Surveyors set a round pole on a ground mark and carry a satellite receiver or prism on top. The pole stands on its own point, but someone has to hold it plumb. We need a tripod for survey poles that holds it instead, against wind and light knocks, for one person working alone.

The surveyor must be able to fit it to a pole whose receiver is already mounted, and to trim the pole by its bubble with a hand on each of two legs, without letting go. A leg lifted off the ground should stay at the angle it was set to. It works on slopes, in soil that needs a boot to drive the feet in, and on finished floors that must not be marked. It lives in rain, mud and grit, and travels in a car. Nothing in daily use may need a tool.

| Need | Target or limit |
|---|---|
| Yearly volume | 1,500 |
| Poles, about 2 m long | Round, 25.4 to 38.1 mm |
| Height of hold on level ground, legs at their shortest | 0.9 m or more |
| Plumb can be set to within | 0.1° |
| Folded length | 1.25 m at most |
| Leg length available on slopes | 1.6 m or more |
| Mass without pole | 3.2 kg at most |
| Hand force to free a leg | 50 N at most |
| Set leg holds, pushed shorter | 150 N |
| Set leg holds, pulled longer | 50 N |
| Hold along the pole, lightly hand-tight | 100 N |
| Boot load on one foot, no lasting bend | 800 N |
| Works cost | €120 at most |

## Design

**What the bubble asks of the legs**

The pole carries the receiver, so the tripod only steadies it. The hard part is trimming. With a leg 19° from upright, 1 mm of leg length moves the head by 1/sin 19° = 3 mm. At a height of 1.03 m that tilts the pole 0.17°. A pin in rows of holes at 10 mm pitch would tilt it 1.7° a step. The lock must therefore be stepless, and each hand must free, move and lock its leg without leaving it. Lever clamps and twist collars sit at the joint and take a hand off the grip. I put a thumb button on top of each leg, above a 114 mm rubber grip, and the lock inside the tubes.

**Two sections are enough**

A folded limit of 1.25 m and a reach of 1.6 m call for two sections. A third would need a second lock in every leg. The leg is 1.10 m from pivot to tip and slides out 689 mm, to 1.79 m.

The upper tube is 20 x 1.5 mm and the lower one, which slides over it, 25 x 1.5 mm, both drawn 6061-T6. Carbon tubes would save about half a kilogram, but they need bonded metal ends for the threads and a hard bore for the lock. The mass limit is met without them, and the cost aim settles it. An acetal guide bush above and the lock's ramp below each run with 0.3 mm play. A 90 mm acetal sleeve keeps them apart at full reach.

**Getting round a pole with a receiver on it**

A closed ring would have to go over the receiver, or on from the point with the pole lifted off its mark, so the head is an open hook. Its mouth is 38.6 mm wide, for the 38.1 mm pole. A V of 120° centres every size, and an M10 screw presses a pad against the pole. At a light 1 N m the screw gives about 1/(0.2 x 0.010) = 500 N. Pad and V flanks together press with 2.15 times that, so at a friction of 0.15 the pole holds 160 N.

**A wedge that a thumb can free**

A plain spring-loaded shoe would need over 200 N of spring to hold 150 N, and the thumb would have to lift all of it. So the load does the gripping. A knurled steel cam floats between two opposed 17° slopes: a ramp fixed in the upper tube, and a counter ramp on a 5 mm push rod. A spring under the button draws the counter ramp up, which lifts the cam sideways against the outer tube.

Pushing the leg shorter drags the cam up the ramp and tightens it. The slopes are hard anodised and sealed with PTFE, for a friction of about 0.1. The cam bears on two flanks, as in a vee, which raises its grip at least 1.6 times. It then locks itself if the knurl has tan(17° + 5.7°)/1.6 = 0.26, and I expect about 0.5.

A pull wedges the cam on the counter ramp, which only the spring holds. That gives about 1.6 times the spring's force, just under 60 N. The spring has about 0.9 N/mm and is squeezed 41 mm at rest and 47 mm pressed, so it gives 37 N and 42 N. A stiffer one would hold more but use up the thumb's 50 N.

The button moves 6 mm. A nut on the rod then takes the cam down and centres it, about 0.3 mm clear of the bore. If someone pulls the leg while pressing, the cam would follow the retreating counter ramp, still wedged. A hook on the cam therefore catches in a notch of the ramp and holds it back.

The spring sits at the top, so on an unloaded leg the rod pushes only against friction, an estimated 10 N at most. As a pinned strut it buckles at π² x 70,000 x 30.7/1,012² = 21 N, and beyond that it bows against the tube.

**Hinges that stay where they are put**

Each arm turns on an 8 mm shoulder screw in a fork of the head. The shoulder is 25 mm long and the fork 26 mm wide, so the lock nut squeezes the cheeks onto two brass washers. A disc spring keeps that pressure. A closed leg of about 0.85 kg needs 8.3 x 0.6 x sin 19° = 1.6 N m to stay out, and one fully out on level ground, at 54°, needs 8.3 x 0.9 x sin 54° = 6.0 N m. I aim for 6 to 7 N m, which leaves little in hand there. The slot's end stops the arm 1° past upright and 3° past level.

**Feet for soil and floors**

A 60 mm step plate takes the boot. With 800 N applied 25 mm from the axis and only 25 mm of rim taking part, its 4.5 mm root sees 800 x 7.75/84 = 74 MPa, about half of what die-cast A380 yields at. A C45 steel point screws in below, and a rubber cap covers it on floors. Rain gets past the bush, so a 3 mm hole drains the foot.

**Where tooling pays**

- **Head:** milled from 22 mm plate. One outline right through needs no die, which suits 1,500 a year.
- **Feet and hinge arms:** 4,500 of each, so the feet are die cast and the arms gravity cast in A356 and heat treated. Both need draft and rounded edges.
- **Tubes and rods:** stock sizes, cut and threaded. Fine 1 mm threads leave a wall in the tubes.
- **Collar, bush, screw, ramps, cam and point:** turned from bar, with flats and slopes milled. The cam is turned to 22.0 mm before knurling, because the teeth rise. It is of C45, and its flanks are induction hardened after knurling, as teeth of soft free-cutting steel would blunt on grit and the anodised tube.
- **Button, pad, knob and guide bush:** moulded, with even walls. The knob is moulded round its screw.
- **Grip, cap and sleeve:** cut hose, moulded rubber and rolled acetal sheet.
- **Coil springs:** wound from wire.

Shoulder screws, nuts, washers, disc springs and the pad's screw are bought in standard sizes.

**Putting it together**

1. Bond the foot to the outer tube, then add point and cap.
2. Fit the grip to the inner tube, then screw and bond the arm in.
3. Slide on collar, bush and sleeve, then screw and bond the ramp in.
4. Feed the rod in with its upper nut. Rock the cam 5° to hook it in, then add its spring, the counter ramp and the jam nut.
5. Fit spring and button. Set the button by turning it on the rod.
6. Hold the button down, slide the lower leg on and tighten the collar.
7. Press the thread bush into the head, bolt on the legs with their washers and set the drag.
8. Run the clamp screw in and fit the pad on its tip.

**Check against the brief**

| Target | Verdict |
|---|---|
| Poles | Met: 38.6 mm mouth, and the pad reaches all sizes, with 18.5 mm of travel for the 13.7 mm they need |
| Receiver left on, no tools in daily use | Met: side mouth, hand knob, thumb buttons |
| Height of hold | Met: 1.03 m, for 0.9 m |
| Plumb to 0.1° | To be tested; the lock is stepless, but may settle, and 0.6 mm of leg uses up the 0.1° |
| Folded length | Met: 1.12 m, from the knob's rim to the caps |
| Leg length | Met: 1.79 m |
| Mass | Met as drawn: 2.9 kg, which leaves 0.3 kg under the limit for the thumb's levers |
| Force to free a leg | Missed on a leg still pushed shut, which adds about three quarters of that push; without it, 42 N of spring and up to 10 N of friction still make 52 N. The thumb must work spring and rod through a lever, its ratio worked out from a leg's push, worn slopes, the stiffer spring and the grip of the sharper teeth asked for below; that lengthens the 6 mm stroke, which a thumb must still be shown to span |
| Push 150 N | Missed with oil in the bore, where the cam slips and needs the sharper teeth asked for below; dry, it locks itself by the sum, which is to be tested |
| Pull 50 N | Missed with oil in the bore, where the cam slips as it does under a push; dry, 52 to 67 N expected, which is to be tested |
| Hold along pole | Met by the sum: 160 N at 1 N m, for 100 N |
| Boot 800 N | Met by the sum: 74 MPa in the plate |
| Lifted leg stays | To be tested; thin with a leg fully out, which needs 6.0 of the 6 to 7 N m, so the disc spring must press harder to leave something for wear |
| Wind and light knocks | Not shown: with the legs shut on a hard floor, tripod, pole and a 20 N receiver weigh 58 N and stand 0.21 m inside the line between two feet, so 58 x 0.21/2.1 = 6 N at the receiver tips them. The wind's force, and how far the legs must be drawn out against it, have to be worked out |
| Rain, mud, grit | To be tested; drained, not sealed |
| Floors unmarked | To be tested; rubber caps |
| Works cost | Not costed; stock tubes, an untooled head and bought fasteners serve it, but it must be added up before release, with the lever and sharper teeth |

I accept these weak spots, except the cam's slip on oil, the worn lock's force on the thumb, its short hold on a pull, and the side blows:

- **Wear in the lock:** if the PTFE wears to a friction of 0.2, the button may need 48 to 87 N. With the knurl worn smooth, a pull holds about 47 N, which misses the 50 N; a stiffer spring must make that up, once the lever spares the thumb. Oil in the bore makes the cam slip, and the pole and receiver can then fall on someone. The cam's flanks are hardened, but they still need sharper teeth that bite through oil; a 150 N push and a 50 N pull in an oiled bore have to prove them, and they may score the tube. These teeth, the stiffer spring and the thumb's lever are not in the model below yet, and all hold up its release.
- **Knurl size:** the first cams must be measured over their teeth.
- **Side blows:** the hinge end of a leg yields at about 60 N m. That is 55 N at the foot of a closed leg and 34 N fully out. Whether light knocks stay below this must be worked out; if not, the hinge end needs a thicker section.
- **End stop:** it is the edge of a 0.8 mm plastic sleeve.
- **Pad:** it is flat and meets the pole on a line, at an estimated 130 MPa at 2 N m.
- **Hinge drag:** it falls as the washers wear, and is reset with key and spanner.

design.py (build123d, millimetres) builds the pieces and their assembly, and ends with product, the parts list, where each made piece names the folder of its shop programs. Its other words: bodies: what moves as one, the first standing still; joins: how the copies of a body hold; joints: a tree, each at 0 in the pose drawn; after: joints that move first; holds_by: the pair that keeps a setting, or hand, or load; flexible: thin and springy; stops: copies that meet at the end of a range; followers: pushed along until they touch; springs: their two ends; order: each copy with the way it comes from, and how far; show: about six seconds of the product at work; comes_out: pulls right out; carries: the load of its use; yearly: how many are made in a year; spec: the ratings, loads, sizes and flows of such a product.

FILE: design.py
"""Thumb-release tripod for GNSS rods and prism poles."""
from math import acos, atan2, cos, degrees, hypot, radians, sin, sqrt, tan

from build123d import *


# Head: the clamp screw lies along x, the pivots at z = 0
head_height, head_t, fork_end = 1029, 22, 55
leg_angles = (180, 300, 60)
pivot_r = 47
fork_w, head_flat = 26, 42
head_edge, cheek_r, corner_r, blend_r = 0.6, 1.5, 3.2, 12
vee_x, clamp_y, vee_half, vee_flank = -26.5, -6, 60, 12.5  # V seat for survey poles of 1 to 1 1/2 inch
mouth_w, mouth_angle, knee_x, knee_angle = 38.6, 135, 1, 30  # open side at the back
recess_x, recess_w = 28, 21.5  # room for the open pad

# Pivots: a lock nut draws both cheeks against the tongue's washers, and a disc spring keeps the drag
pivot_d, pivot_len, pivot_thread, pivot_pitch, pivot_stud = 8, 25, 6, 1, 11  # ISO 7379 shoulder screw
pivot_play, slot_play, bolt_sides = 0.04, 0.04, (-1, -1, 1)
disc_d, disc_bore, disc_t, disc_rise = 14, 6.4, 1.5, 0.35  # DIN 6796 M6; its rise is 0.5 when free, so it presses with 3.2 kN
friction_d, friction_t, friction_seat_d, friction_seat_depth = 14, 1, 14.5, 0.5  # DIN 988 shim rings

# Clamp
knob_d, knob_t = 38, 14
knob_len, knob_wall, knob_edge, hub_d = 17.5, 3.5, 3, 15
flutes, flute_r, flute_depth = 12, 3.5, 1.2
clamp_d, clamp_pitch, clamp_len = 10, 1.5, 48  # M10
anchor_d, anchor_w, anchor_at = 8, 2.5, 8  # groove that keys the knob
journal_d, journal_len = 6.2, 4.5
keeper_d, keeper_pitch, keeper_len, keeper_tap, keeper_drill = 4, 0.7, 8, 8.5, 11  # M4
thrust_t, keeper_washer_t = 1.6, 0.8  # ISO 7089 M6 and M4
insert_d, insert_press, insert_lead, flange_d, flange_t = 13, 0.04, 0.4, 15, 1.5
pad_d, pad_t, pad_edge, pad_web, pad_hole, pad_recess = 18, 6.5, 2.5, 2.5, 6.5, 9.6
stud_len = knob_len - knob_wall
end_chamfer = 0.7

# Hinge arm: the leg lies along z, the pivot at z = 0 and x = -crank
crank, tongue_r, tongue_w, elbow_r = 28, 10, 16, 5
bridge_top, bridge_bottom = -17, -30
boss_d, boss_edge, boss_top, shoulder = 22, 3, -16, -31
tongue_t, cast_draft, cast_edge = 16, 2, 2
heel_reach, heel_r, heel_play = 13, 2.5, 0.6  # the heel stops the leg just past level
fold = 1  # the tongue's back stops it so far past upright, before the closed leg's foot meets the pole
plug_d, fine_pitch, spigot_len, spigot_neck, root_r = 18, 1, 25, 3, 0.4  # M18 x 1, run out short of the shoulder
pilot_d, pilot_len = 16.8, 10  # reaches past the tube's thread
relief_d, relief_w = 16.6, 2.5
stem_bore, spring_bore, rod_hole = 11.5, 9.5, 6

# Leg
outer_d, outer_len, inner_d = 25, 865, 20
grip_d, grip_len = 28, 114
collar_d, collar_len, collar_edge = 32, 30, 2
drawn_out = (5, 0, 0)
tube_wall, inner_len, outer_thread = 1.5, 905, 20  # drawn tube, bore within 0.1
inner_mouth, inner_lead, inner_tap = 18.8, 4.5, 28  # the thread starts past the spigot's neck
grip_stretch, cap_stretch = 1, 0.6  # rubber bores are this much under what they grip
lip_t, lip_hole, collar_relief = 2, 21, 25.4
bush_d, bush_len, bush_draft, slide_play = 23.8, 10, 0.1, 0.3
sleeve_len, sleeve_t, sleeve_arc, sleeve_grip = 90, 0.8, 350, 0.3  # keeps bush and ramp apart when the leg is fully out
outer_bore, bush_seat = outer_d - 2 * tube_wall, outer_d - fine_pitch

# Lock: the spring draws the counter ramp up the ramp's tail, and their opposed slopes lift the cam against the outer tube.
# A push wedges the cam on the ramp. A pull wedges it on the counter ramp, which holds 1.6 times the spring's force.
# Both ramps are sealed with PTFE and too steep to stick, so the button frees the lock after any load.
# The cam's hook lies in a notch of the ramp, and holds the cam back when a pull drags it after the retreating counter ramp.
button_d, button_top, button_t, button_rim, stem_d = 22, 2, 4.5, 2.5, 11.3
stem_guide, stroke = 8, 6
rod_d, rod_pitch, rod_len, rod_thread, lock_thread = 5, 0.8, 1012, 30, 60  # M5
nut_flats, nut_t = 8, 4.7  # ISO 4032 M5
button_lead, button_tap, button_hole, rod_in_button = 6, 19, 23, 17
spring_d, spring_wire, spring_coils, spring_free, spring_len = 9, 1, 22, 80, 39  # 37 N at rest and 42 N pressed
cam_wire, cam_coils, cam_spring_free = 0.7, 16, 33  # carries the released cam
ramp_angle, wedge_gap, wedge_r, tail_x = 17, 5, 1, -6
ramp_plug, ramp_land, ramp_bore, ramp_bore_depth = 22, 12, 10, 64
counter_len, counter_base, counter_floor = 27, 10, 8
cam_d, cam_len, cam_w, cam_crown = 22.2, 44, 19, 8  # flats leave only two flanks of the round, which lie in the bore as in a vee
cam_blank, knurl_pitch = 22, 0.5  # DIN 82 RGE: the flanks are turned under size, as the teeth rise a third of their pitch
cam_ridge, cam_throw, cam_bore, cam_hole, drill_point = -5, 0.6, 11.5, 7, 118
hook_h, hook_play, notch_w, notch_depth, cam_rock = 2.5, 0.5, 12, 2.8, 5  # the cam is rocked so many degrees to hook it in
ramp_d, cam_drop, wedge_len = outer_bore - slide_play, stroke / 2, cam_len / 2 + wedge_gap
wedge_root = cam_ridge + cam_throw + wedge_len * tan(radians(ramp_angle))
slope_len = (wedge_root - tail_x) / tan(radians(ramp_angle))
hook_at = wedge_len / cos(radians(ramp_angle)) - notch_w + cam_drop + hook_play
ramp_len = ramp_land + 2 * wedge_len + counter_base
cam_centre = (sqrt(outer_bore ** 2 - cam_w ** 2) - sqrt(cam_d ** 2 - cam_w ** 2)) / 2 - cam_throw
seat_slope = 1 / tan(radians(drill_point / 2))

# Foot
step_d, step_rim, step_t = 60, 2.2, 4.5
foot_d, foot_waist_d, foot_end_d, foot_waist, foot_len, foot_blend = 34.5, 33, 16, 27, 60, 30
cap_d, cap_end_d, cap_len, cap_edge = 20, 17, 40, 3
cap_floor, cap_pocket, bead_at, bead_depth = 5, 6, 14, 0.7
socket_d, socket_depth, hollow_d, hollow_depth = 25.2, 23, 13, 44
drain_d, drain_len, drain_r, drain_angle = 3, 8, 4.5, 15
point_d, point_shank, point_len, point_angle = 14, 16, 32, 22
point_thread, point_pitch, point_stud, neck_d, neck_r = 8, 1.25, 15, 6.4, 1.5  # M8
tommy_d, tommy_at = 4, 6
point_tip = point_d - 2 * (point_len - point_shank) * tan(radians(point_angle))

# Pole, which the tripod only holds
pole_d, pole_top, pole_point, pole_cone_d, pole_cone = 31.75, 2075, 100, 25, 60
seam_at, seam_w, seam_depth = 744, 4, 1
stud_d, adapter_len, adapter_stud = 15.875, 36, 12  # 5/8-11 UNC
level_at, level_t, level_d, vial_d, vial_out = 1395, 24, 42, 22, 30

# Places along the leg and along the clamp screw
stem_end = boss_top - stem_guide
spring_floor = stem_end - spring_len
ramp_top = shoulder - inner_len
ramp_end = ramp_top - ramp_len
cam_mid = ramp_top - ramp_land - wedge_len
upper_nut = cam_mid + seat_slope * nut_flats / 2 + stroke - cam_drop
cam_spring_floor, cam_spring_top = ramp_end + counter_floor, cam_mid - seat_slope * (spring_d / 2 + cam_throw)
collar_top = shoulder - grip_len
outer_top = collar_top - lip_t - bush_len
foot_top = outer_top - outer_len + socket_depth
foot_end = foot_top - foot_len
stack_w = tongue_t + 2 * (friction_t - friction_seat_depth)
fork_root = pivot_r - tongue_r - heel_play
pole_x = vee_x + pole_d / 2 / sin(radians(vee_half))
pad_x = pole_x + pole_d / 2
screw_x = pad_x + pad_t + thrust_t
overswing = degrees(atan2(heel_play, head_t / 2 - head_edge))
drain_at = Pos(-drain_r, 0, drain_d / 2 - hollow_depth) * Rot(Y=-90 - drain_angle)

UP = (Align.CENTER, Align.CENTER, Align.MIN)
DOWN = (Align.CENTER, Align.CENTER, Align.MAX)
FLIP = Rot(180, 0, 0)


def lean(length, angle=0.5):
    """How far a face at that angle falls back."""
    return length * tan(radians(angle))


def ray(angle, along, across=0):
    """A point so far along and across that direction."""
    return Vector(along, across).rotate(Axis.Z, angle)


def corners(sketch, *points):
    """The sketch's corners at these points."""
    return [sketch.vertices().sort_by_distance(Vector(point))[0] for point in points]


def head_outline():
    """A hook with three forks, a V for the pole and a recess for the pad."""
    left, front, rear = leg_angles
    low, high = clamp_y - recess_w / 2, clamp_y + recess_w / 2
    side = (head_flat - fork_root / 2) / sin(radians(60))
    spine = ray(left, fork_root, side), ray(front, fork_root, -side)
    boss = ray(front, fork_root, side), ray(rear, fork_root, -side)
    apex = Vector(vee_x, clamp_y)
    lip = apex + ray(vee_half, vee_flank)
    cheek = lip + ray(mouth_angle, (fork_w / 2 - lip.Y) / sin(radians(mouth_angle)))
    throat = lip + (mouth_w, lean(mouth_w, (mouth_angle - 90) / 2))
    heel = apex + ray(-vee_half, mouth_w / 2 / sin(radians(vee_half)))
    knee = Vector(knee_x, heel.Y)
    ledge = knee + ray(knee_angle, (low - knee.Y) / sin(radians(knee_angle)))
    with BuildSketch() as plan:
        Polygon(ray(left, fork_root), *spine, ray(front, fork_root), *boss, ray(rear, fork_root), align=None)
        with PolarLocations(fork_end / 2, 3, left):
            Rectangle(fork_end, fork_w)
        with PolarLocations(fork_end, 3, left):
            Rectangle(2 * (fork_end - fork_root), stack_w + slot_play, mode=Mode.SUBTRACT)
        Polygon(apex, heel, knee, ledge, (recess_x, low), (recess_x, high), (throat.X, high), throat,
                throat + ray(mouth_angle, fork_end), cheek, lip, align=None, mode=Mode.SUBTRACT)
        for corner in [Vector(v) for v in plan.vertices()]:
            if corner in (*spine, *boss, heel, knee, throat):
                fillet(corners(plan, corner), blend_r)
            else:
                fillet(corners(plan, corner), cheek_r if corner.length > fork_end or corner == lip else corner_r)
    return plan.sketch


def make_head():
    with BuildPart() as head:
        extrude(head_outline(), head_t / 2, both=True)
        chamfer(head.faces().filter_by(Axis.Z).edges(), head_edge)
        with PolarLocations(pivot_r, 3, leg_angles[0]), Locations(Pos(0, fork_w / 2, 0) * Rot(-90, 0, 0)):
            Hole(pivot_d / 2, fork_w)
        with Locations(Pos(head_flat, clamp_y, 0) * Rot(0, 90, 0)):
            Hole(insert_d / 2, head_flat - recess_x)
    return head.part


def make_ring(outside, bore, length):
    with BuildPart() as ring:
        Cylinder(outside / 2, length, align=UP)
        Hole(bore / 2)
    return ring.part


def make_thread_bush():
    # Its shank is knurled against turning in the head and drawn plain
    with BuildPart() as bush:
        Cylinder((insert_d + insert_press) / 2, head_flat - recess_x, align=UP)
        chamfer(bush.edges().sort_by(Axis.Z)[-1], insert_lead)
        Cylinder(flange_d / 2, flange_t, align=DOWN)
        Hole(clamp_d / 2)
    return bush.part


def make_clamp_screw():
    # Knurled where the knob is moulded over it and drawn plain
    with BuildPart() as screw:
        Cylinder(clamp_d / 2, clamp_len, align=UP)
        chamfer(screw.edges().filter_by(GeomType.CIRCLE), end_chamfer)
        with Locations((0, 0, clamp_len - anchor_at)):
            add(make_ring(clamp_d, anchor_d, anchor_w), mode=Mode.SUBTRACT)
        Cylinder(journal_d / 2, journal_len, align=DOWN)
        with Locations(Pos(0, 0, -journal_len) * FLIP):
            CounterBoreHole((keeper_d - keeper_pitch) / 2, keeper_d / 2, keeper_tap, keeper_drill)
    return screw.part


def make_knob():
    r, hollow, hub_end = knob_d / 2, knob_t - knob_wall, knob_t - knob_len
    top = (r - lean(knob_t, 1), knob_t)
    roots = (hub_d / 2, hollow), (r - knob_wall - lean(hollow, 1), hollow)
    with BuildPart() as knob:
        with BuildSketch(Plane.XZ) as section:
            Polygon((0, hub_end), (hub_d / 2 - lean(stud_len, 1), hub_end), *roots, (r - knob_wall, 0), (r, 0), top, (0, knob_t), align=None)
            fillet(corners(section, top), knob_edge)
            fillet(corners(section, *roots), 1)
        revolve(axis=Axis.Z)
        with PolarLocations(r + flute_r - flute_depth, flutes, 180 / flutes):
            Cone(flute_r, flute_r + lean(knob_t, 1), knob_t, align=UP, mode=Mode.SUBTRACT)
        with Locations((0, 0, hollow - clamp_len)):
            add(make_clamp_screw(), mode=Mode.SUBTRACT)
    return knob.part


def make_pad():
    with BuildPart() as pad:
        Cone(pad_d / 2, pad_d / 2 - lean(pad_t, 1), pad_t, align=UP)
        fillet(pad.edges().sort_by(Axis.Z)[-1], pad_edge)
        with Locations(FLIP):
            CounterBoreHole(pad_hole / 2, pad_recess / 2, pad_t - pad_web)
    return pad.part


def make_hinge_arm():
    back, neck, end = -crank - tongue_r, shoulder - spigot_len, shoulder - spigot_len - pilot_len
    nose, knee = [(back + lean(z, overswing - fold), z) for z in (tongue_r, bridge_bottom)]
    heel, elbow = (heel_reach - crank, tongue_r), (back + tongue_w, bridge_top)
    tip, step, root = (pilot_d / 2, end), (plug_d / 2, neck), (plug_d / 2, shoulder)
    with BuildPart() as arm:
        with BuildSketch(Plane.XZ) as side:
            Polygon(knee, (0, bridge_bottom), (0, bridge_top), elbow, heel, nose, align=None)
            fillet(corners(side, nose), tongue_r)
            fillet(corners(side, elbow, knee), elbow_r)
            fillet(corners(side, heel), heel_r)
        extrude(amount=tongue_t / 2, both=True, taper=cast_draft)
        fillet(arm.faces().filter_by(Axis.Y).edges(), cast_edge)
        with BuildSketch(Plane.XZ) as boss:
            Polygon((0, end), tip, (pilot_d / 2, neck - end_chamfer), step, root,
                    (boss_d / 2, shoulder), (boss_d / 2, boss_top), (0, boss_top), align=None)
            fillet(corners(boss, (boss_d / 2, boss_top)), boss_edge)
            fillet(corners(boss, root), root_r)
            chamfer(corners(boss, tip), end_chamfer)
        revolve(axis=Axis.Z)
        with Locations((0, 0, boss_top)):
            CounterBoreHole(spring_bore / 2, stem_bore / 2, stem_guide + stroke, boss_top - spring_floor)
            Hole(rod_hole / 2)
        with Locations([Pos(-crank, hand * tongue_t / 2, 0) * Rot(-90 * hand, 0, 0) for hand in (1, -1)]):
            CounterBoreHole(pivot_d / 2, friction_seat_d / 2, friction_seat_depth)
    return arm.part


def make_inner_tube():
    with BuildPart() as tube:
        add(make_ring(inner_d, inner_d - 2 * tube_wall, inner_len))
        with Locations(FLIP, (0, 0, inner_len)):
            CounterSinkHole(plug_d / 2, inner_mouth / 2, inner_tap, 90)
    return tube.part


def make_outer_tube():
    return make_ring(outer_d, outer_bore, outer_len)


def make_grip():
    return make_ring(grip_d, inner_d - grip_stretch, grip_len)


def make_spring():
    # The coil is drawn as its envelope
    return make_ring(spring_d, spring_d - 2 * spring_wire, spring_len)


def make_cam_spring():
    # The coil is drawn as its envelope
    return make_ring(spring_d, spring_d - 2 * cam_wire, cam_spring_top - cam_spring_floor)


def make_stop_sleeve():
    """A slit sleeve that springs onto the inner tube."""
    bore = (inner_d - sleeve_grip) / 2
    with BuildPart() as sleeve:
        Cylinder(bore + sleeve_t, sleeve_len, sleeve_arc, align=None)
        Hole(bore)
    return sleeve.part


def make_collar():
    # M25 x 1 inside; knurled outside and drawn plain
    with BuildPart() as collar:
        Cylinder(collar_d / 2, collar_len, align=DOWN)
        chamfer(collar.edges().filter_by(GeomType.CIRCLE), collar_edge)
        Hole(lip_hole / 2)
        with Locations(Pos(0, 0, -collar_len) * FLIP):
            CounterBoreHole(bush_seat / 2, outer_d / 2, collar_len - lip_t - bush_len, collar_len - lip_t)
        with Locations((0, 0, -lip_t - bush_len)):
            Cylinder(collar_relief / 2, relief_w, mode=Mode.SUBTRACT)
    return collar.part


def make_guide_bush():
    bore = (inner_d + slide_play) / 2
    with BuildPart() as bush:
        Cone(bush_d / 2, bush_d / 2 - bush_draft, bush_len, align=UP)
        Cone(bore + bush_draft, bore, bush_len, align=UP, mode=Mode.SUBTRACT)
    return bush.part


def make_button():
    height = button_top - stem_end
    neck, r = height - button_t, button_d / 2
    rim = (r - lean(button_rim, 1), neck + button_rim)
    with BuildPart() as button:
        with BuildSketch(Plane.XZ) as section:
            with BuildLine():
                Polyline((0, height), (0, 0), (stem_d / 2 - lean(neck), 0), (stem_d / 2, neck), (r, neck), rim)
                TangentArc((0, height), rim, tangent=(1, 0))
            make_face()
            fillet(corners(section, rim, (stem_d / 2, neck)), 1)
        revolve(axis=Axis.Z)
        Cone(rod_hole / 2, rod_hole / 2 - lean(button_lead, 1), button_lead, align=UP, mode=Mode.SUBTRACT)
        with Locations(FLIP):
            CounterBoreHole((rod_d - rod_pitch) / 2, rod_d / 2, button_tap, button_hole)
    return button.part


def make_push_rod():
    with BuildPart() as rod:
        Cylinder(rod_d / 2, rod_len, align=DOWN)
        chamfer(rod.edges().filter_by(GeomType.CIRCLE), end_chamfer)
    return rod.part


def scarf(root):
    """What is cut from a round along +z to leave a slope that starts at z = root, and a flat tail."""
    top, end = (wedge_root, root), root + ramp_len
    with BuildPart() as cut:
        with BuildSketch(Plane.XZ) as side:
            Polygon(top, (wedge_root + ramp_d, root + lean(ramp_d, ramp_angle)), (ramp_d, end), (tail_x, end), (tail_x, root + slope_len), align=None)
            fillet(corners(side, top), wedge_r)
        extrude(amount=ramp_d, both=True)
    return cut.part


def make_ramp():
    r = plug_d / 2
    with BuildPart() as ramp:
        with BuildSketch(Plane.XZ) as section:
            Polygon((0, -ramp_plug), (r, -ramp_plug), (r, -relief_w), (relief_d / 2, -relief_w), (relief_d / 2, 0),
                    (ramp_d / 2, 0), (ramp_d / 2, ramp_len), (0, ramp_len), align=None)
            chamfer(corners(section, (r, -ramp_plug), (ramp_d / 2, ramp_len)), end_chamfer)
        revolve(axis=Axis.Z)
        with Locations((0, 0, ramp_len)):
            CounterBoreHole(rod_hole / 2, ramp_bore / 2, ramp_bore_depth)
        add(scarf(ramp_land), mode=Mode.SUBTRACT)
        with BuildSketch(Plane.XZ), Locations(Pos(wedge_root, ramp_land) * Rot(Z=ramp_angle)):
            Rectangle(2 * notch_depth, notch_w, align=(Align.CENTER, Align.MIN))
        extrude(amount=ramp_d, both=True, mode=Mode.SUBTRACT)
    return ramp.part


def make_counter_ramp():
    with BuildPart() as ramp:
        Cylinder(ramp_d / 2, counter_len, align=UP)
        chamfer(ramp.edges().filter_by(GeomType.CIRCLE), end_chamfer)
        with Locations((0, 0, counter_len)):
            CounterBoreHole(rod_d / 2, spring_bore / 2, counter_len - counter_floor)
        split(bisect_by=Plane.YZ.offset(tail_x))
        add(scarf(counter_base), mode=Mode.SUBTRACT)
    return ramp.part


def make_cam():
    """It floats on the rod. Released, its cone seat centres it on the upper nut, clear of the tube."""
    # The flanks are knurled and drawn plain
    end, crown, r = cam_len / 2, cam_crown - cam_throw, cam_bore / 2
    tip = cam_ridge + lean(end, ramp_angle)
    root, barb = [Vector(cam_ridge, 0) + ray(90 - ramp_angle, hook_at, rise) for rise in (0, hook_h)]
    nose = (tip - hook_h / cos(radians(ramp_angle)), end)
    with BuildPart() as cam:
        with Locations((cam_centre, 0)):
            Cylinder(cam_d / 2, cam_len)
        chamfer(cam.edges().filter_by(GeomType.CIRCLE), end_chamfer)
        with BuildSketch(Plane.XZ) as side:
            Polygon((cam_ridge, 0), (tip, -end), (crown, -end), (crown, end), nose, barb, root, align=None)
            fillet(corners(side, root), wedge_r)
        extrude(amount=cam_w / 2, both=True, mode=Mode.INTERSECT)
        Hole(cam_hole / 2)
        with BuildSketch(Plane.XZ):
            Polygon((0, 0), (r, seat_slope * r), (r, end), (0, end), align=None)
            mirror(about=Plane.XZ)
        revolve(axis=Axis.Z, mode=Mode.SUBTRACT)
    return cam.part


def make_foot(drained=True):
    rim, root = (step_d / 2 - lean(step_rim, 3), -step_rim), (foot_d / 2, -step_t)
    waist, floor = (foot_waist_d / 2, -foot_waist), (hollow_d / 2, -hollow_depth)
    with BuildPart() as foot:
        with BuildSketch(Plane.XZ) as section:
            Polygon((0, -foot_len), (foot_end_d / 2, -foot_len), waist, root, rim, (step_d / 2, 0), (socket_d / 2, 0),
                    (socket_d / 2, -socket_depth), (outer_bore / 2, -socket_depth), floor, (0, -hollow_depth), align=None)
            fillet(corners(section, rim), 1)
            fillet(corners(section, root, floor), 2)
            fillet(corners(section, waist), foot_blend)
        revolve(axis=Axis.Z)
        Hole(point_thread / 2)
        if drained:
            with Locations(drain_at):
                Cylinder(drain_d / 2, drain_len, align=UP, mode=Mode.SUBTRACT)
    return foot.part


def make_point():
    r, neck = point_thread / 2, neck_d / 2 + neck_r
    with BuildPart() as point:
        with BuildSketch(Plane.XZ) as section:
            Polygon((0, -point_len), (point_tip / 2, -point_len), (point_d / 2, -point_shank), (point_d / 2, 0),
                    (neck, 0), (r, neck_r), (r, point_stud), (0, point_stud), align=None)
            chamfer(corners(section, (r, point_stud)), end_chamfer)
            with Locations((neck, neck_r), (point_d / 2 + neck_r - bead_depth, -bead_at)):
                Circle(neck_r, mode=Mode.SUBTRACT)
        revolve(axis=Axis.Z)
        with Locations(Pos(0, 0, -tommy_at) * Rot(90, 0, 0)):
            Hole(tommy_d / 2)
    return point.part


def make_point_cap():
    """It bears on the point's cone, clear of the tip, and a bead keeps it on."""
    bore, pocket, depth = (point_d - cap_stretch) / 2, cap_pocket / 2, cap_len - cap_floor
    seat = [(r, -point_shank - (point_d / 2 - r) / tan(radians(point_angle))) for r in (bore, pocket)]
    toe, floor = (cap_end_d / 2, -cap_len), (pocket, -depth)
    with BuildPart() as cap:
        with BuildSketch(Plane.XZ) as section:
            Polygon((0, -cap_len), toe, (cap_d / 2, 0), (bore, 0), *seat, floor, (0, -depth), align=None)
            fillet(corners(section, toe), cap_edge)
            fillet(corners(section, floor), 2)
            with Locations((point_d / 2 + neck_r - bead_depth, -bead_at)):
                Circle(neck_r)
        revolve(axis=Axis.Z)
    return cap.part

def make_socket_screw(d, length, head_d, head_h, edge, key):
    with BuildPart() as screw:
        Cylinder(head_d / 2, head_h, align=UP)
        fillet(screw.edges().sort_by(Axis.Z)[-1], edge)
        Cylinder(d / 2, length, align=DOWN)
        with BuildSketch(Plane.XY.offset(head_h)):
            RegularPolygon(key / 2, 6, major_radius=False)
        extrude(amount=-head_h / 2, mode=Mode.SUBTRACT)
    return screw.part


def make_pivot_bolt():
    with BuildPart() as bolt:
        add(make_socket_screw(pivot_d - pivot_play, pivot_len, 13, 5.5, 0.6, 4))
        Cylinder(pivot_thread / 2, pivot_len + pivot_stud, align=DOWN)
    return bolt.part


def make_disc_spring():
    bore, rim = disc_bore / 2, disc_d / 2
    with BuildPart() as disc:
        with BuildSketch(Plane.XZ):
            Polygon((bore, disc_rise), (rim, 0), (rim, disc_t), (bore, disc_t + disc_rise), align=None)
        revolve(axis=Axis.Z)
    return disc.part

def make_nut(d, flats, hexagon, height):
    with BuildPart() as nut:
        Cylinder(flats / 2 + 1, hexagon, align=UP)
        chamfer(nut.edges().filter_by(GeomType.CIRCLE), 1.05)
        with BuildSketch():
            RegularPolygon(flats / 2, 6, major_radius=False)
        extrude(amount=hexagon, mode=Mode.INTERSECT)
        Cylinder(flats / 2 - 0.3, height, align=UP)
        Hole(d / 2)
    return nut.part


def make_pole():
    with BuildPart() as pole:
        with BuildSketch(Plane.XZ):
            Polygon((0, 0), (0.5, 0), (pole_cone_d / 2, pole_cone), (pole_d / 2, pole_point), (pole_d / 2, pole_top), (0, pole_top), align=None)
        revolve(axis=Axis.Z)
        with Locations((0, 0, pole_top)):
            Hole(stud_d / 2, adapter_len)
        with Locations((0, 0, seam_at - seam_w / 2)):
            add(make_ring(pole_d, pole_d - 2 * seam_depth, seam_w), mode=Mode.SUBTRACT)
    return pole.part


def make_pole_adapter():
    with BuildPart() as adapter:
        Cylinder(pole_d / 2, adapter_len, align=UP)
        chamfer(adapter.edges().sort_by(Axis.Z)[-1], 7)
        Cylinder(stud_d / 2, adapter_len + adapter_stud, align=UP)
        chamfer(adapter.edges().sort_by(Axis.Z)[-1], 2)
        Cylinder(stud_d / 2, adapter_len, align=DOWN)
    return adapter.part


def make_pole_level():
    with BuildPart() as level:
        Cylinder(level_d / 2, level_t, align=UP)
        with Locations((-vial_out, 0)):
            Cylinder(vial_d / 2, level_t, align=UP)
            Box(vial_out, vial_d, level_t, align=(Align.MIN, Align.CENTER, Align.MIN))
        Hole(pole_d / 2)
    return level.part


def splay(out):
    """The angle from upright at which a leg, drawn out so far, reaches the floor."""
    along, across = cap_len - foot_end - cap_edge + out, crank - cap_end_d / 2 + cap_edge
    return degrees(acos((head_height - cap_edge) / hypot(along, across)) - atan2(across, along))


def on(frames, piece, *places):
    """Copies of a piece at these places in each frame."""
    return [frame * place * piece for frame in frames for place in places]


head_at = Pos(Z=head_height)
forks = [head_at * Rot(Z=angle) * Pos(X=pivot_r) for angle in leg_angles]
pivots = [fork * Rot(X=-90 * side) for fork, side in zip(forks, bolt_sides)]
legs = [fork * Rot(Y=-splay(out)) * Pos(X=crank) for fork, out in zip(forks, drawn_out)]
lowers = [leg * Pos(Z=-out) for leg, out in zip(legs, drawn_out)]
clamp_at = head_at * Pos(Y=clamp_y) * Rot(Y=90)
pole_at = Pos(pole_x, clamp_y)

if __name__ == "__main__":
    journal_end = clamp_at * Pos(Z=screw_x - journal_len) * FLIP
    assembly = Compound(children=[
        head_at * make_head(),  # Head-1
        clamp_at * Pos(Z=recess_x) * make_thread_bush(),  # Thread bush-1
        clamp_at * Pos(Z=screw_x) * make_clamp_screw(),  # Clamp screw-1
        clamp_at * Pos(Z=screw_x + clamp_len + knob_wall - knob_t) * make_knob(),  # Knob-1
        clamp_at * Pos(Z=pad_x + pad_t) * make_ring(12, 6.4, thrust_t),  # Thrust washer-1
        clamp_at * Pos(Z=pad_x) * make_pad(),  # Pad-1
        journal_end * make_ring(9, 4.3, keeper_washer_t),  # Pad washer-1
        journal_end * Pos(Z=keeper_washer_t) * make_socket_screw(keeper_d, keeper_len, 7.6, 2.2, 1.9, 2.5),  # Pad screw-1
        *on(pivots, make_pivot_bolt(), Pos(Z=fork_w / 2)),  # Pivot bolt
        *on(pivots, make_disc_spring(), FLIP * Pos(Z=fork_w / 2)),  # Disc spring
        *on(pivots, make_nut(pivot_thread, 10, 5.2, 7), FLIP * Pos(Z=fork_w / 2 + disc_t + disc_rise)),  # Pivot nut
        *on(pivots, make_ring(friction_d, pivot_d + 0.1, friction_t), Pos(Z=stack_w / 2 - friction_t), Pos(Z=-stack_w / 2)),  # Friction washer
        *on(legs, make_hinge_arm(), Pos()),  # Hinge arm
        *on(legs, make_inner_tube(), Pos(Z=ramp_top)),  # Inner tube
        *on(legs, make_grip(), Pos(Z=collar_top)),  # Grip
        *on(legs, make_stop_sleeve(), Pos(Z=ramp_top)),  # Stop sleeve
        *on(legs, make_ramp(), Pos(Z=ramp_top) * FLIP),  # Ramp
        *on(legs, make_spring(), Pos(Z=spring_floor)),  # Spring
        *on(legs, make_button(), Pos(Z=stem_end)),  # Button
        *on(legs, make_push_rod(), Pos(Z=stem_end + rod_in_button)),  # Push rod
        *on(legs, make_cam(), Pos(cam_throw, 0, cam_mid)),  # Cam
        *on(legs, make_cam_spring(), Pos(Z=cam_spring_floor)),  # Cam spring
        *on(legs, make_counter_ramp(), Pos(Z=ramp_end)),  # Counter ramp
        *on(legs, make_nut(rod_d, nut_flats, nut_t, nut_t), Pos(Z=upper_nut), Pos(Z=ramp_end) * FLIP),  # Cam nut
        *on(lowers, make_collar(), Pos(Z=collar_top)),  # Collar
        *on(lowers, make_guide_bush(), Pos(Z=outer_top)),  # Guide bush
        *on(lowers, make_outer_tube(), Pos(Z=outer_top - outer_len)),  # Outer tube
        *on(lowers, make_foot(), Pos(Z=foot_top)),  # Foot
        *on(lowers, make_point(), Pos(Z=foot_end)),  # Point
        *on(lowers, make_point_cap(), Pos(Z=foot_end)),  # Point cap
        pole_at * make_pole(),  # Pole-1
        pole_at * Pos(Z=pole_top) * make_pole_adapter(),  # Pole adapter-1
        pole_at * Pos(Z=level_at) * make_pole_level(),  # Pole level-1
    ])


def at(frame, x=0, y=0, z=0):
    return list((frame * Pos(x, y, z)).position)


def way(frame, x=0, y=0, z=0):
    return list((frame * Pos(x, y, z)).position - frame.position)


def put(copy, side=None, travel=0):
    return {"put": [copy], "from": side, "travel": travel} if side else {"put": [copy]}


def made(folder, material, finish, *threads):
    """Threads are (male, diameter, pitch, from z, to z)."""
    return {"folder": folder, "material": material, "finish": finish,
            "threads": [{"male": male, "d": d, "pitch": pitch, "from": [0, 0, a], "to": [0, 0, b]} for male, d, pitch, a, b in threads]}


def each(joint, values, seconds):
    return {"move": {f"{joint} {n}": value for n, value in enumerate(values, 1)}, "seconds": seconds}


leg_travel, cam_travel, show_reach = outer_top - ramp_top - sleeve_len, hypot(cam_throw, cam_drop), 250
clamp_open = (recess_x - flange_t - screw_x) / clamp_pitch * 360
clamp_shut = (head_flat + stud_len - clamp_len - screw_x) / clamp_pitch * 360
pole_out = head_height + head_t
screw_parts = ["Clamp screw-1", "Knob-1", "Thrust washer-1", "Pad-1", "Pad washer-1", "Pad screw-1"]
pole_parts = ["Pole-1", "Pole adapter-1", "Pole level-1"]
locked_threads = [("Inner tube", "Hinge arm"), ("Inner tube", "Ramp"), ("Button", "Push rod"), ("Foot", "Point")]
bodies, joins, joints, stops, followers, springs, leg_order = {}, [], [], [], [], [], []
for n, (fork, pivot, leg, out) in enumerate(zip(forks, pivots, legs, drawn_out), 1):
    a, b = 2 * n - 1, 2 * n
    up, down, bolt_side, nut_side = way(leg, z=1), way(leg, z=-1), way(pivot, z=1), way(pivot, z=-1)
    rocked = {"turn": {"at": at(leg, x=cam_ridge + cam_throw, z=cam_mid), "axis": way(leg, y=1), "angle": cam_rock}}
    swing = [-fold - splay(out), 90 + overswing - splay(out)]
    bodies |= {
        f"upper leg {n}": [f"{piece}-{n}" for piece in ("Hinge arm", "Inner tube", "Grip", "Stop sleeve", "Ramp", "Spring")],
        f"release {n}": [f"Button-{n}", f"Push rod-{n}", f"Counter ramp-{n}", f"Cam spring-{n}", f"Cam nut-{a}", f"Cam nut-{b}"],
        f"cam {n}": [f"Cam-{n}"],
        f"lower leg {n}": [f"{piece}-{n}" for piece in ("Outer tube", "Collar", "Guide bush", "Foot", "Point", "Point cap")]}
    # The foot is bonded; the other glue is thread locker on a screwed joint
    joins += [[f"Grip-{n}", f"Inner tube-{n}", "press"], [f"Point cap-{n}", f"Point-{n}", "snap"], [f"Foot-{n}", f"Outer tube-{n}", "glue"],
              [f"Stop sleeve-{n}", f"Inner tube-{n}", "clamp"], [f"Cam nut-{a}", f"Push rod-{n}", "glue"],
              *[[f"{nut}-{n}", f"{screw}-{n}", "glue"] for nut, screw in locked_threads]]
    joints += [
        {"name": f"swing {n}", "type": "hinge", "on": "head", "moves": f"upper leg {n}", "at": at(fork), "axis": way(fork, y=-1),
         "range": swing, "lifted": True, "holds_by": [f"Friction washer-{a}", f"Hinge arm-{n}"]},
        {"name": f"button {n}", "type": "slide", "on": f"upper leg {n}", "moves": f"release {n}", "at": at(leg), "axis": down, "range": [0, stroke]},
        {"name": f"wedge {n}", "type": "slide", "on": f"upper leg {n}", "moves": f"cam {n}", "at": at(leg, x=cam_throw, z=cam_mid),
         "axis": way(leg, x=-cam_throw / cam_travel, z=-cam_drop / cam_travel), "range": [0, cam_travel]},
        # The released tube can also turn about its axis
        {"name": f"extend {n}", "type": "slide", "on": f"upper leg {n}", "moves": f"lower leg {n}", "at": at(leg, z=outer_top), "axis": down,
         "range": [-out, leg_travel - out], "after": {f"button {n}": stroke}, "lifted": True, "holds_by": [f"Cam-{n}", f"Outer tube-{n}"]}]
    stops += [
        *[{"joint": f"swing {n}", "at": end, "between": [f"Hinge arm-{n}", "Head-1"]} for end in swing],
        {"joint": f"button {n}", "at": stroke, "between": [f"Button-{n}", f"Hinge arm-{n}"]},
        {"joint": f"extend {n}", "at": -out, "between": [f"Collar-{n}", f"Grip-{n}"]},
        {"joint": f"extend {n}", "at": leg_travel - out, "between": [f"Guide bush-{n}", f"Stop sleeve-{n}"]}]
    followers += [{"joint": f"wedge {n}", "between": [f"Cam-{n}", f"Cam nut-{a}"], "toward": -1}]
    springs += [
        {"copy": f"Spring-{n}", "from": [f"upper leg {n}", at(leg, z=spring_floor)], "to": [f"release {n}", at(leg, z=stem_end)]},
        {"copy": f"Cam spring-{n}", "from": [f"release {n}", at(leg, z=cam_spring_floor)], "to": [f"cam {n}", at(leg, z=cam_spring_top)]}]
    leg_order += [
        {"group": f"lower {n}", "steps": [
            put(f"Outer tube-{n}"), put(f"Foot-{n}", down, 30), put(f"Point-{n}", down, 20), put(f"Point cap-{n}", down, 40)]},
        {"group": f"rod {n}", "steps": [put(f"Push rod-{n}"), put(f"Cam nut-{a}", down, 60)]},
        {"group": f"leg {n}", "steps": [
            put(f"Inner tube-{n}"), put(f"Grip-{n}", up, grip_len + 5), put(f"Hinge arm-{n}", up, 40),
            *[put(f"{piece}-{n}", down, inner_len) for piece in ("Collar", "Guide bush", "Stop sleeve")],
            put(f"Ramp-{n}", down, 25), put(f"@rod {n}", down, rod_len), put(f"Cam-{n}", down, 70) | rocked,
            put(f"Cam spring-{n}", down, 50), put(f"Counter ramp-{n}", down, 40), put(f"Cam nut-{b}", down, 20),
            put(f"Spring-{n}", up, 75), put(f"Button-{n}", up, 35),
            put(f"@lower {n}", down, outer_len),  # with the button held down; the collar is then screwed on
            put(f"Friction washer-{a}", bolt_side, 10), put(f"Friction washer-{b}", nut_side, 10)]},
        put(f"@leg {n}", way(fork, x=1), 30), put(f"Pivot bolt-{n}", bolt_side, 40),
        put(f"Disc spring-{n}", nut_side, 15), put(f"Pivot nut-{n}", nut_side, 15)]

alloy, free_steel = "aluminium 6061-T6", "free-cutting steel 11SMnPb30"
held_pole = {"bought": "GNSS rover rod 1 1/4 inch with level", "prop": True, "material": alloy}
black_stainless = {"material": "stainless steel 304", "finish": "blackened steel"}
product = {
    "name": "Thumb-release survey pole tripod",
    "yearly": 1500,
    "pieces": {
        "Head": made("head", alloy, "black anodised"),
        "Thread bush": made("thread_bush", "brass C360", "brass", (False, clamp_d, clamp_pitch, -flange_t, head_flat - recess_x)),
        "Clamp screw": made("clamp_screw", free_steel, "zinc steel", (True, clamp_d, clamp_pitch, 0, clamp_len - stud_len)),
        "Knob": made("knob", "PP-GF30", "black plastic"),
        "Pad": made("pad", "PA6-GF30", "black plastic"),
        # Heat treated to A356-T6 before machining
        "Hinge arm": made("hinge_arm", "aluminium A356", "black paint", (True, plug_d, fine_pitch, shoulder - spigot_len, shoulder - spigot_neck)),
        "Inner tube": made("inner_tube", alloy, "aluminium", (False, plug_d, fine_pitch, inner_lead, inner_tap),
                           (False, plug_d, fine_pitch, inner_len - inner_lead, inner_len - inner_tap)),
        "Grip": made("grip", "rubber EPDM", "black rubber"),
        "Ramp": made("ramp", alloy, "aluminium", (True, plug_d, fine_pitch, -ramp_plug, -relief_w)),
        "Counter ramp": made("counter_ramp", alloy, "aluminium", (False, rod_d, rod_pitch, 0, counter_floor)),
        "Stop sleeve": made("stop_sleeve", "acetal (POM)", "black plastic") | {"flexible": True},
        "Spring": made("spring", "spring steel", "zinc steel"),
        "Cam spring": made("cam_spring", "stainless spring steel 301", "stainless steel"),
        "Button": made("button", "PA6-GF30", "black plastic", (False, rod_d, rod_pitch, button_lead, button_tap)),
        "Push rod": made("push_rod", alloy, "aluminium",
                         (True, rod_d, rod_pitch, 0, -rod_thread), (True, rod_d, rod_pitch, -rod_len, lock_thread - rod_len)),
        "Cam": made("cam", "steel C45", "zinc steel"),  # its flanks are induction hardened after knurling
        "Collar": made("collar", alloy, "black anodised", (False, outer_d, fine_pitch, -collar_len, -lip_t - bush_len)),
        "Guide bush": made("guide_bush", "acetal (POM)", "black plastic"),
        "Outer tube": made("outer_tube", alloy, "black anodised", (True, outer_d, fine_pitch, outer_len, outer_len - outer_thread)),
        "Foot": made("foot", "aluminium A380", "black paint", (False, point_thread, point_pitch, -foot_len, -hollow_depth)),
        "Point": made("point", "steel C45", "zinc steel", (True, point_thread, point_pitch, point_stud, 2 * neck_r)),
        "Point cap": made("point_cap", "rubber EPDM", "black rubber"),
        "Thrust washer": {"bought": "ISO7089 M6"},
        "Pad washer": {"bought": "ISO7089 M4"},
        "Pad screw": {"bought": "ISO7380 M4x8", **black_stainless},
        "Pivot bolt": {"bought": "shoulder screw ISO 7379 8 x 25, M6", **black_stainless, "threads": [
            {"male": True, "d": pivot_thread, "pitch": pivot_pitch, "from": [0, 0, -pivot_len], "to": [0, 0, -pivot_len - pivot_stud]}]},
        "Disc spring": {"bought": "conical spring washer DIN 6796 M6", **black_stainless, "material": "stainless spring steel 301"},
        "Pivot nut": {"bought": "ISO7040 M6", **black_stainless},
        "Friction washer": {"bought": "shim ring DIN 988 8 x 14 x 1", "material": "brass C260", "finish": "brass"},
        "Cam nut": {"bought": "ISO4032 M5"},
        "Pole": {**held_pole, "finish": "#8a8a8a paint", "grams": 800},
        "Pole adapter": {**held_pole, "material": "brass C360", "finish": "brass", "grams": 120},
        "Pole level": {**held_pole, "finish": "#949494 paint", "grams": 40}},
    "bodies": {"head": ["Head-1"], "screw": screw_parts, "pole": pole_parts, **bodies},
    "joins": [["Thread bush-1", "Head-1", "press"], ["Knob-1", "Clamp screw-1", "overmould"], *joins,
              ["Pad screw-1", "Clamp screw-1", "glue"]],  # high-strength thread locker
    "joints": [
        # The screw turns with a pole in the seat too, until the pad meets it
        {"name": "clamp", "type": "screw", "on": "head", "moves": "screw", "at": at(clamp_at, z=recess_x), "axis": [1, 0, 0],
         "pitch": clamp_pitch, "range": [clamp_shut, clamp_open], "after": {"pole": pole_out}},
        # The loosened pole also turns, and goes in and out sideways through the mouth
        {"name": "pole", "type": "slide", "on": "head", "moves": "pole", "at": at(pole_at, z=head_height), "axis": [0, 0, 1],
         "range": [0, pole_out], "after": {"clamp": clamp_open}, "comes_out": True, "holds_by": ["Pad-1", "Pole-1"]},
        *joints],
    "stops": [{"joint": "clamp", "at": clamp_shut, "between": ["Knob-1", "Head-1"]},
              {"joint": "clamp", "at": clamp_open, "between": ["Thrust washer-1", "Thread bush-1"]}, *stops],
    "followers": followers,
    "springs": springs,
    "order": [
        put("Head-1"), put("Thread bush-1", [-1, 0, 0], 20), *leg_order,
        {"group": "knob", "steps": [put("Clamp screw-1"), put("Knob-1", [1, 0, 0], 25)]},  # moulded on, not slid on
        put("@knob", [1, 0, 0], 35), *[put(copy, [-1, 0, 0], 10) for copy in screw_parts[2:]],
        {"put": pole_parts, "from": [0, 0, 1], "travel": pole_out}],
    "show": [
        {"move": {"clamp": 720}, "seconds": 0.5}, {"move": {"pole": 150}, "seconds": 0.4},
        {"move": {"pole": 0}, "seconds": 0.4}, {"move": {"clamp": 0}, "seconds": 0.5},
        each("swing", [splay(show_reach) - splay(out) for out in drawn_out], 0.8), each("button", [stroke] * 3, 0.3),
        each("extend", [show_reach - out for out in drawn_out], 0.9), each("button", [0] * 3, 0.4),
        each("button", [stroke] * 3, 0.3), each("extend", [0] * 3, 0.8), each("button", [0] * 3, 0.2), each("swing", [0] * 3, 0.7)],
    "carries": [{"on": ["Pole adapter-1"], "newtons": 20}, {"on": ["Head-1"], "newtons": 150}],
    "spec": {
        "grams": 2900,  # without the pole
        "work": [{"drive": "button 1", "by": "finger", "out": "wedge 1", "travel": cam_travel}],
        "loads": [{"joint": "clamp", "newton_metres": 2}, {"on": "Pole-1", "newtons": 100, "way": [0, 0, 1]},
                  {"on": "Hinge arm-1", "newtons": 150, "way": way(legs[0], z=-1)},
                  {"on": "Outer tube-1", "newtons": 50, "way": way(legs[0], z=-1)},
                  {"on": "Foot-1", "newtons": 800, "way": way(legs[0], z=-1), "at": at(lowers[0], x=step_d / 2 - 5, z=foot_top)}]},
}
